**Envelope follower with eight gates, for modular synthesizers**

**Who and why**
- Players want the loudness of a drum loop, voice or bass to move a filter, duck another sound or step through other modules.
- It is a rack synthesizer module, patched by hand in studios and on stage.
- Volume: 300 a year.

**What it does**
- Turns one audio input into a control voltage and eight gates that open in turn as the sound gets louder.
- Shows the eight steps as lights.
- Six hand settings: level, decay, gain, offset, gate shift, shift amount.
- Twelve patch points: audio in, control voltage out, eight gates out, shift voltage in, trigger in.

**Fits into**
- A 3U case: panel 128.5 mm high, slot 8 HP (40.64 mm) wide.
- M3 rail threads: rows 122.5 mm apart, columns on a 5.08 mm pitch, the first 7.5 mm from the panel's left edge.
- 110 mm free height between the rails.
- 50 mm free depth behind the panel, power ribbon included. The ribbon's plug and fold add 10 mm behind its connector.
- A lid that leaves 20 mm in front of the panel.
- 3.5 mm mono plugs, and a keyed 10-way ribbon socket carrying +12 V, ground and -12 V.

**Targets**
- At least 4 mm between knobs.
- Plugs with 11 mm barrels fit side by side in every patch point.
- Control voltage reaches +10 V and -10 V; gates are 0 or 5 V.
- Decay adjusts from 30 ms or less to 500 ms or more.
- Draws at most 110 mA at +12 V and 20 mA at -12 V.
- A reversed ribbon, or an output patched to another output, does no damage.

**Loads**
- 100 N: a hand leaning on any knob.
- 30 N: a sideways knock on a knob's tip.
- 50 N: a plug pushed home.
- 50 N: the ribbon pushed home.

**Environment**
- Indoors and dry, touched daily by damp hands.

---

**What the loads ask for**

The module is held only at its rail screws, in two rows 122.5 mm apart. Whatever pushes on a knob or jack must end up there. The worst case is 100 N on a knob near mid-height; plugs and ribbon bring half of that. The other pressure is space: six knobs, twelve jacks and eight lights share a face 40 mm wide.

**Fitting 26 things on an 8 HP face**

I choose a stock knob 12.7 mm across. Three side by side with 4 mm gaps need 3 × 12.7 + 2 × 4 = 46.1 mm, wider than the slot. So the knobs stand in two columns 23 mm apart, with rows 17.5 mm apart. The closest pair is 17.5 - 12.7 = 4.8 mm apart.

The lights take the strip between the columns: eight 3 mm LEDs at 4.5 mm pitch. A level meter reads naturally as a column, and this one costs no extra height.

Jacks in two columns would need six rows. At 13.2 mm pitch the last would fall below the panel's lower edge. Three columns give four rows. With columns 14 mm apart, an 11 mm plug in an outer jack reaches 14 + 5.5 = 19.5 mm from the centreline, inside the panel's 20.15 mm half-width. Between rows the same plugs clear each other by 2.2 mm.

**Two boards behind the panel**

A board at right angles to the panel would suit one column of controls, but here there are three columns of jacks. A board parallel to the panel reaches them all.

One parallel board would be shallower. However, the potentiometers, jacks, LEDs and board link put 92 plated holes through it, and the circuit needs about 90 surface-mounted parts as well. I split the work. The control board carries the controls, envelope path and gate drivers. The rear board carries the power inlet, a 5 V regulator and the controller that decides the gates. The surface-mounted parts aren't in the model yet.

Both boards are 107 × 40 × 1.6 mm FR-4, which leaves 1.5 mm at each rail. The depth is 11.5 + 1.6 + 12 + 1.6 mm, plus 8.6 mm for the power header: 35.3 mm.

The 12 mm between boards comes from the plug-in link. Its header bar and socket stack to 2.54 + 8.5 = 11.04 mm, so 10 mm standoffs would not close. With 12 mm standoffs about 5 mm of each pin engages. The link's tails are only 2.3 mm long, because two of them come out beneath the edge of a potentiometer's metal foot. They stop 1.1 mm short of it.

**A panel that a hand can lean on**

Take 100 N on a knob of the lowest pair, 51.75 mm from the upper screw row. The bending moment is 100 × 51.75 × 70.75 / 122.5 = 2,990 N·mm. Across that row, two 7.2 mm holes and part of an LED hole leave 23.8 mm of metal. At 2 mm thick the nominal stress is 2,990 / (23.8 × 2² / 6) = 188 MPa. 6061-T6 aluminium yields near 276 MPa. A 1.5 mm sheet would see 335 MPa and stay bent.

A panel of 1.6 mm circuit-board material is a common alternative. By the simple beam formula it would sag about 13 mm under that hand, against 2 mm for the aluminium, holes ignored in both.

**Holding the controls to the panel**

If the potentiometers were held by solder alone, a 30 N knock at a knob's tip would act 31.3 mm above the control board. Over lugs 9.1 mm apart, that pulls one lug with 30 × 31.3 / 9.1 = 103 N. So each potentiometer has an M7 bush and a nut on the panel, and the lugs are relieved.

The jacks set the distance from panel to board. Their flanges bear on the panel's back, 11.5 mm above the board, and the potentiometers come on tall legs to match.

A plug pushes its jack against the board. With nuts on the potentiometers only, the board would hang free below them. Pushing a plug into the lowest row, 56.6 mm away, would bend the bare board about 11 mm. Nuts on the three lowest jacks close that end. The board then spans 56.6 mm, and 50 N on the worst jack bends it about 0.7 mm at 45 MPa. The other nine jacks can have plain bushes, which saves nine nuts.

**Knobs, shafts and the lid**

The potentiometers have 6 mm split shafts with 18 splines, the usual fit for stock knobs. The knob's bore is 0.1 mm tight over 7.5 mm, so the split shaft springs in. The bore's roof stops on the shaft's end, which leaves the skirt 2.6 mm above the panel and 0.6 mm above the nut. The knob's top is 2.6 + 15.2 = 17.8 mm above the panel, under the lid.

**The envelope and its outputs**

A capacitor holds the peak and drains through a fixed resistor and the decay control. With 1.5 µF, 15 kΩ and a 500 kΩ track, the time constant runs from 1.5 µF × 15 kΩ = 23 ms to 1.5 µF × 515 kΩ = 770 ms. The track is logarithmic; a linear one would already give about 400 ms at half turn and crowd the short times into one end. The other five potentiometers are 10 kΩ linear.

The control voltage must reach 10 V each way from 12 V supplies. A common op-amp typically swings about 10.2 V behind the supply diodes, but one at its data-sheet limit may stop near 8.7 V. So the output op-amp is a rail-to-rail type rated for at least 30 V in all, guaranteed to come within 1 V of either supply into 10 kΩ.

Each gate leaves through 1 kΩ, so a shorted one passes 5 mA. The power header's shroud is keyed, and a series diode in each rail blocks a cable made up the wrong way round.

**Making 300 a year**

The panel is milled from sheet in one set-up, face up, then tumbled and anodised against damp hands. That asks for stock thickness, round through-holes and no work on the back. LEDs and rail screws share the 3.2 mm size, so four hole sizes do everything.

The boards are etched, drilled and routed in a larger panel, held by break-off tabs whose perforations remain on the long edges. Surface parts sit on one face of each board, the two that look at each other, so each needs one reflow pass. Leaded parts are soldered by hand.

Knobs, potentiometers, jacks, LEDs, headers, standoffs, nuts and screws are bought. At 1,800 knobs a year a mould of our own does not pay.

**Assembly from the middle outwards**

1. Solder the link header to the control board and screw on the two standoffs. The panel will cover these screws, so they get threadlocker.
2. Seat the jacks, line them up with a spare panel and solder them.
3. Insert LEDs and potentiometers unsoldered. Fit the panel on the jack flanges and tighten the three jack nuts.
4. Draw the potentiometers up with their nuts, then solder them, so no height error is locked in as strain.
5. Push each LED against tape on the panel's face, solder it and crop its leads. The tips end flush.
6. Plug on the finished rear board, screw it down, test, and push on the knobs.

**Check against the brief**

- **Slot and rails:** met. The panel is 128.5 × 40.3 mm, with 3.2 mm holes on the rail positions. Boards are 107 mm long against 110 mm.
- **Depth:** met, 35.3 mm bare and 45.3 mm with the ribbon, against 50 mm.
- **Lid:** met, 17.8 mm against 20 mm.
- **Knob gaps:** met, 4.8 mm at the closest.
- **11 mm plugs:** met, 2.2 mm between rows and 3 mm between columns.
- **Connectors:** met. The jacks are 3.5 mm mono types, and the keyed shroud takes a 10-way ribbon socket.
- **Control voltage of ±10 V:** met by calculation at 12 V. With 0.7 V allowed for a supply diode and 1 V for the op-amp, 12 - 0.7 - 1 = 10.3 V is left each way. Supplies down to 11.7 V are therefore enough. Every module must still be tested for this.
- **Gates of 0 and 5 V:** to be tested.
- **Decay:** met by calculation, 23 to 770 ms. With the track 20% low and the capacitor 10% low, the long end is still 560 ms.
- **Supply current:** to be tested; estimated at 96 mA and 13 mA.
- **Reversed ribbon and patched outputs:** to be tested.
- **100 N on a knob:** the panel holds at 188 MPa. The thrust strength of the bought potentiometer is to be tested.
- **30 N knock:** to be tested. The solid shaft sees 30 × 14.8 = 444 N·mm at the bush, or 21 MPa; the split end is the weaker place.
- **50 N on a plug:** the board holds at 45 MPa, against about 345 MPa for FR-4 in its weaker direction, and the panel at 99 MPa or less. The bought jacks' grip on their soldered tags is to be tested.
- **50 N on the ribbon:** to be tested. The rear board bends at only 36 MPa, but the header sits 5.8 mm off the line between the two standoffs, so their clamped ends must resist rocking.
- **Damp hands:** met by the materials. Fingers touch anodised aluminium, ABS and nickel-plated brass, none of which rusts.

One more weak spot stays open: the link shows about 1 mm of bare pin and has a single ground pin. An insulating strip must cover the bare pins. The ground needs a second pin, or grounded pads under the standoffs, which the model lacks so far.

design.py (build123d, millimetres) builds the pieces and their assembly, and ends with product, the parts list, where each made piece names the folder of its shop programs. Its other words: bodies: what moves as one, the first standing still; joins: how the copies of a body hold; joints: a tree, each at 0 in the pose drawn; holds_by: the pair that keeps a setting, or hand, or load; order: each copy with the way it comes from, and how far; show: about six seconds of the product at work; stands: false if it is held, hung or bolted down; mounted: what a wall, door or bench holds; part_of: the larger machine; yearly: how many are made in a year; spec: the ratings, loads, sizes and flows of such a product.

FILE: design.py
"""Envelope follower with eight gate outputs: a 3U, 8 HP synthesizer module.

Pieces are built as seen from the front: x to the right, y up the panel, z toward the player.
"""
from build123d import *


# Front panel and its mounting holes: Eurorack 3U, 8 HP
PANEL_H, PANEL_W, PANEL_T = 128.5, 40.3, 2
PANEL_BREAK = 0.2
HP = 5.08
RAIL_HOLE, RAIL_ROWS, RAIL_EDGE = 3.2, 122.5, 7.5  # M3 rack screws
RAILS = [(RAIL_EDGE - PANEL_W / 2 + n * HP, s * RAIL_ROWS / 2) for s in (1, -1) for n in (0, 5)]
BUSH_PLAY = 0.2

# Boards
BOARD_H, BOARD_W, BOARD_T = 107, 40, 1.6
FRONT_GAP, REAR_GAP = 11.5, 12  # panel to control board, and between the boards
TAB_Y, BITE_D, BITE_PITCH, BITES = 37, 0.6, 0.9, 5  # drilled perforations of the break-off tabs, drawn as clean notches
SCREW_HOLE = 3.2

# Layout, from the middle of the panel
POT_COLUMN, POT_TOP, POT_PITCH = 11.5, 44.5, 17.5
POTS = [(s * POT_COLUMN, POT_TOP - row * POT_PITCH, s * 90 if row < 2 else 0) for row in range(3) for s in (-1, 1)]
DECAY_POT, LINEAR_POTS = POTS[1], POTS[:1] + POTS[2:]
LED_TOP, LED_PITCH = 33.2, 4.5
LEDS = [(0, LED_TOP - n * LED_PITCH) for n in range(8)]
JACK_COLUMN = 14
JACK_TOP, JACK_PITCH = -7.5, 13.2
JACKS = [(s * JACK_COLUMN, JACK_TOP - row * JACK_PITCH) for row in range(4) for s in (-1, 0, 1)]
PLAIN_JACKS, NUT_JACKS = JACKS[:9], JACKS[9:]
POSTS = [(0, 41.1), (JACK_COLUMN / 2 + 0.1, JACK_TOP - 2.5 * JACK_PITCH)]  # the lower screw's head lies between four jacks
LINK = (-5.5, 30.8)
POWER = (0, -26.3)

# Potentiometer, 9 mm; heights from the board
POT_W, POT_NOSE = 9.5, 1.4
POT_FOOT, POT_BACK, POT_FACE, POT_BOSS = 1.8, 5.5, 9.2, 0.6
POT_BUSH, POT_BUSH_L, POT_NUT_AF, POT_NUT_T = 7, 5, 10, 2  # M7 x 0.75
POT_PIN_Y, POT_PIN_PITCH, POT_SHEET, POT_TAIL = 7, 2.5, 0.4, 2.3
POT_LUG_X = (POT_W - POT_SHEET) / 2
POT_RIB, POT_SEAM, POT_NOTCH_W, POT_NOTCH_L = 0.3, 0.2, 2, 3.5
POT_TURN = 300
SHAFT_D, SHAFT_L, SHAFT_SPLIT = 6, 17.5, 1  # 6 mm split shaft
SPLINES, SPLINE, SPLINE_L = 18, 0.4, 8  # the usual 18-tooth knurl

# Stock push-on knob for a 6 mm, 18-tooth shaft
KNOB_D, KNOB_TOP_D, KNOB_H, KNOB_ROUND = 12.7, 11.7, 15.2, 0.5
KNOB_LIFT = 2.6  # skirt above the panel
KNOB_SEAT = SHAFT_L - PANEL_T - KNOB_LIFT  # the bore's roof rests on the shaft's end
FLUTES, FLUTE_R, FLUTE_DEPTH, FLUTE_TILT = 10, 1.6, 0.5, 4
KNOB_GRIP, GRIP_L, LEAD_IN_D = 0.1, 7.5, 6.3  # splined all round and tight across, so that the split shaft springs in
RECESS_D, RECESS_H = 9, 1.5
POINTER_W, POINTER_L, POINTER_DEPTH = 0.8, 4, 0.4

# Jack for a 3.5 mm mono plug (IEC 60603-11)
JACK_W = 8
JACK_L, JACK_H, JACK_COLLAR = 10.3, 10.6, 7.8
JACK_BORE, JACK_BUSH_L = 3.6, 4.7
JACK_FLANGE, JACK_FLANGE_T = 7.2, 0.6  # bears on the panel's back
JACK_PLAIN, JACK_THREAD, JACK_NUT_AF, JACK_NUT_T = 5.6, 6, 8, 1.8  # M6 x 0.5
PLATE_T, PLATE_H, PLATE_CUT, PLATE_TONGUE, PLATE_SLOT, PLATE_SLOT_H = 0.3, 8.8, 4, 2.2, 1, 2
DIMPLE_Y, DIMPLE_Z, DIMPLE_R, DIMPLE_DEPTH = -2.6, 1.2, 1.7, 0.2
JACK_PIN_Y, JACK_TAIL = 4.6, 3.6
JACK_SLEEVE_X = (JACK_W + PLATE_T) / 2

# LED, 3 mm
LED_D, LED_H, LED_RIM, LED_LEAD, LED_TAIL = 3, 6, 3.2, 0.5, 2.2
LED_STAND = FRONT_GAP + PANEL_T - LED_H  # the panel's hole guides the barrel, and the tip is flush with its face

# Headers, 2 x 5 at 2.54 mm; the shroud takes a 10-way IDC ribbon socket (IEC 60603-13)
PITCH, PIN, PIN_OUT, PIN_TAIL = 2.54, 0.64, 6, 3
LINK_TAIL = 2.3  # short tails stay 1 mm under a potentiometer's grounded foot
PINS = [(s * PITCH / 2, (2 - n) * PITCH) for n in range(5) for s in (-1, 1)]
SOCKET_H, SOCKET_SLOT, SOCKET_DEPTH = 8.5, 0.9, 6.5
SHROUD_L, SHROUD_W, SHROUD_H, SHROUD_WALL, SHROUD_FLOOR, SHROUD_KEY = 20.3, 8.9, 8.6, 1.2, 2.2, 4.5

# Standoffs and their M3 x 6 pan head screws (ISO 7045); only the two under the panel go in with threadlocker
POST_AF, SCREW_D, SCREW_L, HEAD_D, HEAD_H = 4.7, 3, 6, 5.6, 2.4

# Plated holes, pin by pin: x, y, width, height
POT_HOLES = [*[(n * POT_PIN_PITCH, -POT_PIN_Y, 1.2, 1.2) for n in (-1, 0, 1)], *[(s * POT_LUG_X, 0, 1, 2) for s in (-1, 1)]]
JACK_HOLES = [(JACK_SLEEVE_X, 0, 1, 2.6), (0, -JACK_PIN_Y, 1.4, 1.4), (0, JACK_PIN_Y, 1.4, 1.4)]  # sleeve, tip, switch
LED_HOLES = [(0, s * PITCH / 2, 0.9, 0.9) for s in (-1, 1)]
PIN_HOLES = [(x, y, 1.1, 1.1) for x, y in PINS]

UP = (Align.CENTER, Align.CENTER, Align.MIN)


def make_front_panel():
    with BuildPart() as panel:
        with BuildSketch():
            Rectangle(PANEL_W, PANEL_H)
        extrude(amount=PANEL_T)
        chamfer(panel.edges().group_by(Axis.Z)[-1], PANEL_BREAK)
        for d, places in panel_holes():
            with Locations(*places):
                Hole(d / 2)
    return panel.part


def panel_holes():
    return [(LED_D + BUSH_PLAY, LEDS), (RAIL_HOLE, RAILS), (JACK_PLAIN + BUSH_PLAY, PLAIN_JACKS),
            (JACK_THREAD + BUSH_PLAY, NUT_JACKS), (POT_BUSH + BUSH_PLAY, [p[:2] for p in POTS])]


def make_knob():
    with BuildPart() as knob:
        Cone(KNOB_D / 2, KNOB_TOP_D / 2, KNOB_H, align=UP)
        fillet(knob.edges().sort_by(Axis.Z)[-1], KNOB_ROUND)
        with PolarLocations(KNOB_TOP_D / 2 + FLUTE_R - FLUTE_DEPTH, FLUTES):
            with Locations(Location((0, 0, KNOB_H), (0, -FLUTE_TILT, 0))):
                Cylinder(FLUTE_R, 2 * KNOB_H, mode=Mode.SUBTRACT)  # flutes fade out toward the skirt
        Cylinder(RECESS_D / 2, RECESS_H, align=UP, mode=Mode.SUBTRACT)  # clears the bush
        Cylinder(LEAD_IN_D / 2, KNOB_SEAT - GRIP_L, align=UP, mode=Mode.SUBTRACT)
        with BuildSketch(Plane.XY.offset(KNOB_SEAT)):
            Circle((SHAFT_D - KNOB_GRIP) / 2)
            with PolarLocations((SHAFT_D - KNOB_GRIP) / 2, SPLINES):
                Rectangle(SPLINE, SPLINE, rotation=45, mode=Mode.SUBTRACT)
        extrude(amount=-GRIP_L, mode=Mode.SUBTRACT)
        with BuildSketch(Plane.XY.offset(KNOB_H)):
            with Locations((0, KNOB_TOP_D / 4)):
                SlotOverall(POINTER_L, POINTER_W, rotation=90)
        extrude(amount=-POINTER_DEPTH, mode=Mode.SUBTRACT)
    return knob.part


def bites():
    return [(s * BOARD_W / 2, t * TAB_Y + (n - (BITES - 1) / 2) * BITE_PITCH) for s in (-1, 1) for t in (-1, 1) for n in range(BITES)]


def bare_board(parts):
    with BuildPart() as board:
        with BuildSketch():
            Rectangle(BOARD_W, BOARD_H)
            with Locations(*bites()):
                Circle(BITE_D / 2, mode=Mode.SUBTRACT)
            with Locations(*POSTS):
                Circle(SCREW_HOLE / 2, mode=Mode.SUBTRACT)
            for places, holes in parts:
                for x, y, w, h in holes:
                    with Locations(*[Location(p[:2], *p[2:]) * Pos(x, y) for p in places]):
                        if w == h:
                            Circle(w / 2, mode=Mode.SUBTRACT)
                        else:
                            SlotOverall(h, w, rotation=90, mode=Mode.SUBTRACT)
        extrude(amount=BOARD_T)
    return board.part


def make_control_board():
    return bare_board([(POTS, POT_HOLES), (JACKS, JACK_HOLES), (LEDS, LED_HOLES), ([LINK], PIN_HOLES)])


def make_rear_board():
    return bare_board([([LINK, POWER], PIN_HOLES)])


def make_pot_body():
    with BuildPart() as body:
        with Locations((0, -POT_NOSE / 2, POT_BACK)):
            Box(POT_W, POT_W + POT_NOSE, POT_FACE - POT_BACK, align=UP)
        fillet(body.edges().filter_by(Axis.Z), 0.4)
        with Locations((0, -POT_W / 2 - POT_NOSE, POT_BACK)), GridLocations(POT_PIN_PITCH, 0, 4, 1):
            Box(POT_RIB, POT_RIB, POT_FACE - POT_BACK, align=UP)  # ribs beside the terminals
    return body.part


def make_pot_frame():
    with BuildPart() as frame:
        with Locations((0, 0, POT_FACE)):
            Box(POT_W, POT_W, FRONT_GAP - POT_BOSS - POT_FACE, align=UP)
            chamfer(frame.edges().filter_by(Axis.Z), 0.4)
            Box(POT_W - 0.8, POT_W - 0.8, FRONT_GAP - POT_FACE, align=UP)
            Cylinder(POT_BUSH / 2, FRONT_GAP + POT_BUSH_L - POT_FACE, align=UP)
            chamfer(frame.edges().sort_by(Axis.Z)[-1], 0.2)
            Hole(SHAFT_D / 2 + 0.03)
        with BuildSketch(Plane.XY.offset((POT_FACE + FRONT_GAP - POT_BOSS) / 2)):
            Rectangle(POT_W, POT_W)
            Rectangle(POT_W - 2 * POT_SEAM, POT_W - 2 * POT_SEAM, mode=Mode.SUBTRACT)
        extrude(amount=POT_SEAM / 2, both=True, mode=Mode.SUBTRACT)  # seam round the plate
        with Locations((POT_W / 2, -POT_W / 2, FRONT_GAP - POT_BOSS)):
            Box(2 * POT_NOTCH_W, 2 * POT_NOTCH_L, POT_BOSS, align=UP, mode=Mode.SUBTRACT)  # notched corner
    return frame.part


def make_pot_legs():
    with BuildPart() as legs:
        with Locations((0, 0, POT_BACK - POT_SHEET)):
            Box(POT_W, POT_W, POT_SHEET, align=UP)  # back plate
        with PolarLocations(POT_LUG_X, 4), Locations((0, 0, POT_FOOT)):
            Box(POT_SHEET, 3.2, POT_BACK - POT_FOOT, align=UP)
        with PolarLocations(POT_LUG_X, 2), Locations((0, 0, -POT_TAIL)):
            Box(POT_SHEET, 1.7, POT_TAIL + POT_FOOT, align=UP)  # holding lugs
        reach = POT_PIN_Y - POT_W / 2 - POT_NOSE
        with Locations(*[hole[:2] for hole in POT_HOLES[:3]]):
            with Locations((0, 0, POT_FOOT)):
                Box(1.9, POT_SHEET, 5, align=UP)  # terminals
            with Locations((0, reach / 2, POT_FOOT + 5 - POT_SHEET)):
                Box(1.9, reach, POT_SHEET, align=UP)
            with Locations((0, 0, -POT_TAIL)):
                Box(0.9, POT_SHEET, POT_TAIL + POT_FOOT, align=UP)
    return legs.part


def make_pot_shaft():
    with BuildPart() as shaft:
        with Locations((0, 0, POT_FACE)):
            Cylinder(SHAFT_D / 2, FRONT_GAP + SHAFT_L - POT_FACE, align=UP)
        chamfer(shaft.edges().sort_by(Axis.Z)[-1], 0.5)
        with BuildSketch(Plane.XY.offset(FRONT_GAP + SHAFT_L)):
            Rectangle(SHAFT_SPLIT, SHAFT_D)
            with PolarLocations(SHAFT_D / 2, SPLINES):
                Rectangle(SPLINE, SPLINE, rotation=45)
        extrude(amount=-SPLINE_L, mode=Mode.SUBTRACT)
    return shaft.part


def hexagon(across_flats, height, bore):
    with BuildPart() as nut:
        Cylinder(0.58 * across_flats, height, align=UP)
        chamfer(nut.edges().filter_by(GeomType.CIRCLE), 0.05 * across_flats)
        with BuildSketch():
            RegularPolygon(across_flats / 2, 6, major_radius=False)
        extrude(amount=height, mode=Mode.INTERSECT)
        Hole(bore / 2)
    return nut.part


def make_pot_nut():
    return hexagon(POT_NUT_AF, POT_NUT_T, POT_BUSH)


def make_jack_nut():
    return hexagon(JACK_NUT_AF, JACK_NUT_T, JACK_THREAD)


def make_standoff():
    return hexagon(POST_AF, REAR_GAP, SCREW_D)


def make_jack_body():
    with BuildPart() as body:
        Box(JACK_W, JACK_L, JACK_H, align=UP)
        fillet(body.edges().filter_by(Axis.Z), PLATE_T)
        Cylinder(JACK_COLLAR / 2, FRONT_GAP, align=UP)
        with Locations((0, 0, FRONT_GAP)):
            Hole(JACK_BORE / 2, FRONT_GAP - 1)  # holds the tip spring and switch leaf
            Hole(JACK_FLANGE / 2, JACK_FLANGE_T)
    return body.part


def make_jack_tags():
    with BuildPart() as tags:
        with BuildSketch(Plane.YZ.offset(JACK_W / 2)):  # side plate: the sleeve's contact
            low, high = PLATE_T - JACK_L / 2, JACK_L / 2 - PLATE_T
            Polygon((low, 0), (high, 0), (high, PLATE_H), (low + PLATE_CUT, PLATE_H), (low, PLATE_H - PLATE_CUT), align=None)
            with GridLocations(PLATE_TONGUE + PLATE_SLOT, 0, 2, 1):
                SlotOverall(2 * PLATE_SLOT_H, PLATE_SLOT, rotation=90, mode=Mode.SUBTRACT)
            SlotOverall(2 * JACK_TAIL, PLATE_TONGUE, rotation=90)
        extrude(amount=PLATE_T)
        with Locations((JACK_W / 2 + PLATE_T - DIMPLE_DEPTH + DIMPLE_R, DIMPLE_Y, DIMPLE_Z)):
            Sphere(DIMPLE_R, mode=Mode.SUBTRACT)  # dimple beside the lower slot
        with BuildSketch(Plane.XY.offset(PLATE_SLOT_H)):  # its return round the body's corner
            RectangleRounded(JACK_W + 2 * PLATE_T, JACK_L + 2 * PLATE_T, 2 * PLATE_T)
            RectangleRounded(JACK_W, JACK_L, PLATE_T, mode=Mode.SUBTRACT)
            with Locations((0, high)):
                Rectangle(JACK_W, JACK_L, align=Align.MIN, mode=Mode.INTERSECT)
        extrude(amount=PLATE_H - PLATE_SLOT_H)
        with Locations(*[(x, y, -JACK_TAIL) for x, y, *_ in JACK_HOLES[1:]]):
            Box(1.1, PLATE_T, JACK_TAIL, align=UP)
    return tags.part


def jack_bush(d):
    with BuildPart() as bush:
        with Locations((0, 0, FRONT_GAP)):
            Cylinder(d / 2, JACK_BUSH_L, align=UP)
        with Locations((0, 0, FRONT_GAP - JACK_FLANGE_T)):
            Cylinder(JACK_FLANGE / 2, JACK_FLANGE_T, align=UP)
        Hole(JACK_BORE / 2, 2 * FRONT_GAP)
        chamfer(bush.edges().group_by(Axis.Z)[-1], 0.2)
    return bush.part


def make_plain_bush():
    return jack_bush(JACK_PLAIN)


def make_threaded_bush():
    return jack_bush(JACK_THREAD)


def make_led():
    with BuildPart() as led:
        with Locations((0, 0, LED_STAND)):
            Cylinder(LED_D / 2, LED_H - LED_D / 2, align=UP)
            Cylinder(LED_RIM / 2, 1, align=UP)
        with Locations((0, 0, LED_STAND + LED_H - LED_D / 2)):
            Sphere(LED_D / 2)
    return led.part


def make_led_leads():
    with BuildPart() as leads:
        with Locations(*[hole[:2] for hole in LED_HOLES]):
            with Locations((0, 0, -LED_TAIL)):
                Box(LED_LEAD, LED_LEAD, LED_TAIL + LED_STAND, align=UP)
            with Locations((0, 0, LED_STAND / 2)):
                Box(LED_LEAD, 0.8, 1)  # stubs of the tie bar
    return leads.part


def make_header_pin(tail=PIN_TAIL):
    with BuildPart() as pin:
        with Locations((0, 0, -tail)):
            Box(PIN, PIN, tail + PITCH + PIN_OUT, align=UP)
    return pin.part


def make_link_pin():
    return make_header_pin(LINK_TAIL)


def make_header_bar():
    with BuildPart() as bar:
        Box(2 * PITCH, 5 * PITCH, PITCH, align=UP)
        with Locations(*PINS):
            add(make_header_pin(), mode=Mode.SUBTRACT)
    return bar.part


def make_socket_strip():
    with BuildPart() as strip:
        Box(2 * PITCH, 5 * PITCH, SOCKET_H, align=UP)
        with Locations(*[(x, y, SOCKET_H - SOCKET_DEPTH) for x, y in PINS]):
            Box(SOCKET_SLOT, SOCKET_SLOT, SOCKET_DEPTH, align=UP, mode=Mode.SUBTRACT)
        add(make_socket_tails(), mode=Mode.SUBTRACT)
    return strip.part


def make_socket_tails():
    with BuildPart() as tails:
        with Locations(*[(x, y, -PIN_TAIL) for x, y in PINS]):
            Box(0.4, PIN, PIN_TAIL + SOCKET_H - SOCKET_DEPTH, align=UP)
    return tails.part


def make_power_shroud():
    with BuildPart() as shroud:
        Box(SHROUD_W, SHROUD_L, SHROUD_H, align=UP)
        with BuildSketch(Plane.XY.offset(SHROUD_FLOOR)):
            Rectangle(SHROUD_W - 2 * SHROUD_WALL, SHROUD_L - 2 * SHROUD_WALL)
            with Locations((-SHROUD_W / 2, 0)):
                Rectangle(SHROUD_W, SHROUD_KEY)  # key slot
        extrude(amount=SHROUD_H, mode=Mode.SUBTRACT)
        with BuildSketch(Plane.YZ.offset(SHROUD_W / 2)):
            with GridLocations(SHROUD_L - 6, 0, 2, 1):
                Rectangle(0.4, 2 * SHROUD_H)  # two grooves
            with Locations((2.5, 6.2)):
                Rectangle(7, 2.8)  # sunk field for the type mark
        extrude(amount=-0.3, mode=Mode.SUBTRACT)
        with Locations(*PINS):
            add(make_header_pin(), mode=Mode.SUBTRACT)
    return shroud.part


def make_screw():
    with BuildPart() as screw:
        Cylinder(HEAD_D / 2, HEAD_H, align=UP)
        fillet(screw.edges().sort_by(Axis.Z)[-1], 1.3)
        with Locations((0, 0, -SCREW_L)):
            Cylinder(SCREW_D / 2, SCREW_L, align=UP)
        with BuildSketch(Plane.XY.offset(HEAD_H)):
            Rectangle(3, 0.7)
            Rectangle(0.7, 3)
        extrude(amount=-1.4, mode=Mode.SUBTRACT)
    return screw.part


LYING = Plane(origin=(0, 0, PANEL_W / 2), x_dir=(0, 0, 1), z_dir=(-1, 0, 0)).location
FACE = FRONT_GAP + PANEL_T
REAR = -BOARD_T - REAR_GAP


def at(place, level=0, turn=0):
    return LYING * Location((*place[:2], level), sum(place[2:]) + turn)

if __name__ == "__main__":
    knob, pot_body, pot_frame, pot_legs, pot_shaft = make_knob(), make_pot_body(), make_pot_frame(), make_pot_legs(), make_pot_shaft()
    jack_body, jack_tags, plain_bush, threaded_bush = make_jack_body(), make_jack_tags(), make_plain_bush(), make_threaded_bush()
    pot_nut, jack_nut, led, led_leads = make_pot_nut(), make_jack_nut(), make_led(), make_led_leads()
    standoff, screw, pin, link_pin, over = make_standoff(), make_screw(), make_header_pin(), make_link_pin(), Rot(180, 0, 0)
    assembly = Compound(children=[
        at((0, 0), FRONT_GAP) * make_front_panel(),  # Front panel-1
        at((0, 0), -BOARD_T) * make_control_board(),  # Control board-1
        at((0, 0), REAR - BOARD_T) * make_rear_board(),  # Rear board-1
        *[at(p[:2], FACE + KNOB_LIFT) * knob for p in POTS],  # Knob
        *[at(p[:2]) * pot_shaft for p in LINEAR_POTS],  # Pot shaft
        *[at(p) * pot_frame for p in LINEAR_POTS],  # Pot frame
        *[at(p) * pot_body for p in LINEAR_POTS],  # Pot body
        *[at(p) * pot_legs for p in LINEAR_POTS],  # Pot legs
        at(DECAY_POT[:2]) * pot_shaft,  # Decay pot shaft-1
        at(DECAY_POT) * pot_frame,  # Decay pot frame-1
        at(DECAY_POT) * pot_body,  # Decay pot body-1
        at(DECAY_POT) * pot_legs,  # Decay pot legs-1
        *[at(p[:2], FACE, 15) * pot_nut for p in POTS],  # Pot nut
        *[at(p) * jack_body for p in PLAIN_JACKS],  # Jack body
        *[at(p) * jack_tags for p in PLAIN_JACKS],  # Jack tags
        *[at(p) * plain_bush for p in PLAIN_JACKS],  # Plain bush
        *[at(p) * jack_body for p in NUT_JACKS],  # Threaded jack body
        *[at(p) * jack_tags for p in NUT_JACKS],  # Threaded jack tags
        *[at(p) * threaded_bush for p in NUT_JACKS],  # Threaded bush
        *[at(p, FACE, 15) * jack_nut for p in NUT_JACKS],  # Jack nut
        *[at(p) * led for p in LEDS],  # LED
        *[at(p) * led_leads for p in LEDS],  # LED leads
        at(LINK, -BOARD_T) * over * make_header_bar(),  # Link header bar-1
        *[at(LINK, -BOARD_T) * over * Pos(*p) * link_pin for p in PINS],  # Link header pin
        at(LINK, REAR) * make_socket_strip(),  # Link socket strip-1
        at(LINK, REAR) * make_socket_tails(),  # Link socket tails-1
        at(POWER, REAR - BOARD_T) * over * make_power_shroud(),  # Power header shroud-1
        *[at(POWER, REAR - BOARD_T) * over * Pos(*p) * pin for p in PINS],  # Power header pin
        *[at(p, REAR) * standoff for p in POSTS],  # Standoff
        *[at(p) * screw for p in POSTS],  # Screw
        *[at(p, REAR - BOARD_T) * over * screw for p in POSTS],  # Screw
    ])

def copies(name, count, first=1):
    return [f"{name}-{n}" for n in range(first, first + count)]


def thread(male, d, pitch, start, length):
    return [{"male": male, "d": d, "pitch": pitch, "from": [0, 0, start], "to": [0, 0, start + length]}]


def pots(part):
    """That part of each potentiometer, in the order of POTS."""
    first, *rest = copies(f"Pot {part}", 5)
    return [first, f"Decay pot {part}-1", *rest]


def jacks(part):
    return copies(f"Jack {part}", 9) + copies(f"Threaded jack {part}", 3)


def pot_pieces(name, track):
    unit = f"vertical 9 mm potentiometer on tall legs, {track}, M7 bush, 6 mm split shaft knurled 18T"
    return {f"{name} shaft": {"bought": unit, "material": "aluminium", "finish": "aluminium", "grams": 1.1},
            f"{name} frame": {"bought": unit, "material": "zinc", "finish": "zinc steel", "grams": 1.4,
                              "threads": thread(True, POT_BUSH, 0.75, FRONT_GAP, POT_BUSH_L)},
            f"{name} body": {"bought": unit, "material": "pbt, glass-filled", "finish": "#3f68b0 plastic", "grams": 0.6},
            f"{name} legs": {"bought": unit, "material": "steel, tinned", "finish": "tinned", "grams": 0.6}}  # a bracket and three separate terminals


def jack_pieces(name, unit):
    return {f"{name} body": {"bought": unit, "material": "pa6, glass-filled", "finish": "black plastic", "grams": 0.9},
            f"{name} tags": {"bought": unit, "material": "phosphor bronze, tinned", "finish": "tinned", "grams": 0.3}}  # three separate contacts


KNOB = "control knob for shaft 6 mm knurled 18T, 12.7 x 15.2, tapered flutes, cream"
PLAIN_JACK = "vertical PCB audio jack socket 3.5 mm, mono, switched, plain 5.6 mm bush"
THREADED_JACK = "vertical PCB audio jack socket 3.5 mm, mono, switched, M6x0.5 bush"
LAMP = "LED 3 mm, flangeless, 6 high, red, 2 V 20 mA, long leads"
HEADER = "board-to-board pin strip, 10-way, two rows at 2.54 mm, 2.3 mm tails, 3 A"
SOCKET = "board-to-board socket strip, 10-way, two rows at 2.54 mm, 3 A"
SHROUDED = "shrouded IDC box header 2x5, 2.54 mm pitch, straight"
CONTROLS = ["level", "decay", "gain", "offset", "shift amount", "gate shift"]
SPINDLES = [[knob, shaft] for knob, shaft in zip(copies("Knob", 6), pots("shaft"))]
BUSHES = copies("Plain bush", 9) + copies("Threaded bush", 3)
LINK_PINS, POWER_PINS = copies("Link header pin", 10), copies("Power header pin", 10)
FRONT, BACK = [-1, 0, 0], [1, 0, 0]

product = {
    "name": "Envelope follower synthesizer module, 3U 8 HP",
    "yearly": 300,
    "pieces": {
        "Front panel": {"folder": "front_panel", "material": "aluminium 6061-T6", "finish": "aluminium"},
        "Control board": {"folder": "control_board", "material": "FR4", "finish": "#4f6b35 plastic"},
        "Rear board": {"folder": "rear_board", "material": "FR4", "finish": "#4f6b35 plastic"},
        "Knob": {"bought": KNOB, "material": "abs", "finish": "#f1ecd2 plastic", "grams": 1.4},
        **pot_pieces("Pot", "10k linear 0.05 W"),
        **pot_pieces("Decay pot", "500k log 0.025 W"),
        "Pot nut": {"bought": "thin panel nut M7x0.75, hexagon 10, 2 thick, brass", "material": "brass", "finish": "nickel", "grams": 0.8,
                    "threads": thread(False, POT_BUSH, 0.75, 0, POT_NUT_T)},
        **jack_pieces("Jack", PLAIN_JACK),
        **jack_pieces("Threaded jack", THREADED_JACK),
        "Plain bush": {"bought": PLAIN_JACK, "material": "brass", "finish": "nickel", "grams": 0.5},
        "Threaded bush": {"bought": THREADED_JACK, "material": "brass", "finish": "nickel", "grams": 0.7,
                          "threads": thread(True, JACK_THREAD, 0.5, FRONT_GAP, JACK_BUSH_L)},
        "Jack nut": {"bought": "thin panel nut M6x0.5, hexagon 8, 1.8 thick, brass", "material": "brass", "finish": "nickel", "grams": 0.4,
                     "threads": thread(False, JACK_THREAD, 0.5, 0, JACK_NUT_T)},
        "LED": {"bought": LAMP, "material": "epoxy", "finish": "#a8201a plastic", "grams": 0.05},
        "LED leads": {"bought": LAMP, "material": "steel, tinned", "finish": "tinned", "grams": 0.04},  # two separate leads
        "Link header bar": {"bought": HEADER, "material": "pbt, glass-filled", "finish": "black plastic", "grams": 0.2},
        "Link header pin": {"bought": HEADER, "material": "brass, gold flash", "finish": "gold", "grams": 0.04},
        "Link socket strip": {"bought": SOCKET, "material": "pbt, glass-filled", "finish": "black plastic", "grams": 0.4},
        "Link socket tails": {"bought": SOCKET, "material": "phosphor bronze, gold flash", "finish": "gold", "grams": 0.05},  # ten separate contacts
        "Power header shroud": {"bought": SHROUDED, "material": "pbt, glass-filled", "finish": "black plastic", "grams": 1.1},
        "Power header pin": {"bought": SHROUDED, "material": "brass, gold flash", "finish": "gold", "grams": 0.04},
        "Standoff": {"bought": "hexagon standoff M3 x 12, female-female, 4.7 across flats, nickel-plated brass", "material": "brass",
                     "finish": "nickel", "grams": 1.4, "threads": thread(False, SCREW_D, 0.5, 0, REAR_GAP)},
        "Screw": {"bought": "ISO7045 M3x6", "finish": "blackened steel"},
    },
    "bodies": {"module": ["Front panel-1"], **dict(zip(CONTROLS, SPINDLES))},
    "joins": [
        *[[*pair, "press"] for pair in SPINDLES],  # pushed on by hand over the splines
        *[[c, "Control board-1", "solder"] for c in pots("legs") + jacks("tags") + copies("LED leads", 8) + LINK_PINS],
        *[[c, "Rear board-1", "solder"] for c in ["Link socket tails-1", *POWER_PINS]],
    ],
    "joints": [{"name": name, "type": "hinge", "on": "module", "moves": name, "at": at(p, FRONT_GAP).position, "axis": BACK,
                "range": [-POT_TURN / 2, POT_TURN / 2], "holds_by": [frame, shaft]}  # grease and wiper hold it
               for name, p, frame, shaft in zip(CONTROLS, POTS, pots("frame"), pots("shaft"))],
    "order": [
        {"put": ["Control board-1"]},
        {"put": ["Link header bar-1", *LINK_PINS], "from": BACK, "travel": 10},
        {"put": copies("Standoff", 2), "from": BACK, "travel": 15},
        {"put": copies("Screw", 2), "from": FRONT, "travel": 10},
        # The jacks are soldered first, seated on the board, with a spare panel over their bushes to line them up
        {"put": jacks("body") + jacks("tags") + BUSHES, "from": FRONT, "travel": 20},
        {"put": copies("LED", 8) + copies("LED leads", 8), "from": FRONT, "travel": 10},
        {"put": pots("frame") + pots("body") + pots("legs") + pots("shaft"), "from": FRONT, "travel": 20},
        # The panel rests on the twelve jack flanges, and the jack nuts hold it there, parallel to the board
        {"put": ["Front panel-1"], "from": FRONT, "travel": 20},
        {"put": copies("Jack nut", 3), "from": FRONT, "travel": 20},
        # The pots are drawn up to the panel and soldered; the LEDs are pushed against tape on its face, soldered and cropped
        {"put": copies("Pot nut", 6), "from": FRONT, "travel": 20},
        {"group": "rear", "steps": [
            {"put": ["Rear board-1"]},
            {"put": ["Link socket strip-1", "Link socket tails-1"], "from": FRONT, "travel": 10},
            {"put": ["Power header shroud-1", *POWER_PINS], "from": BACK, "travel": 10}]},
        {"put": ["@rear"], "from": BACK, "travel": 20},  # the socket's springs grip 5 mm of each link pin
        {"put": copies("Screw", 2, 3), "from": BACK, "travel": 15},
        {"put": copies("Knob", 6), "from": FRONT, "travel": 15},
    ],
    "show": [
        {"move": {"level": 120}, "seconds": 1},
        {"light": True, "seconds": 1},
        {"move": {"decay": -110, "gain": 90}, "seconds": 1.2},
        {"move": {"offset": -60, "shift amount": 100}, "seconds": 1.2},
        {"move": {"gate shift": 150}, "seconds": 1},
        {"move": {"gate shift": -150}, "seconds": 1},
    ],
    "stands": False,
    "mounted": ["Front panel-1"],  # four M3 screws hold it to the case's rails
    "part_of": "modular synthesizer",
    "spec": {"size": [None, PANEL_H, PANEL_W], "volts": 12, "watts": 1.6,  # +12 V at 110 mA and -12 V at 20 mA
             "loads": [{"on": "Plain bush-5", "newtons": 50, "way": BACK},  # a plug pushed home
                       {"on": "Knob-6", "newtons": 100, "way": BACK},  # a hand leaning on a knob
                       {"on": "Knob-2", "newtons": 30, "way": [0, -1, 0]},  # a knock from above
                       {"on": "Power header shroud-1", "newtons": 50, "way": FRONT}]},  # the ribbon pushed home
}
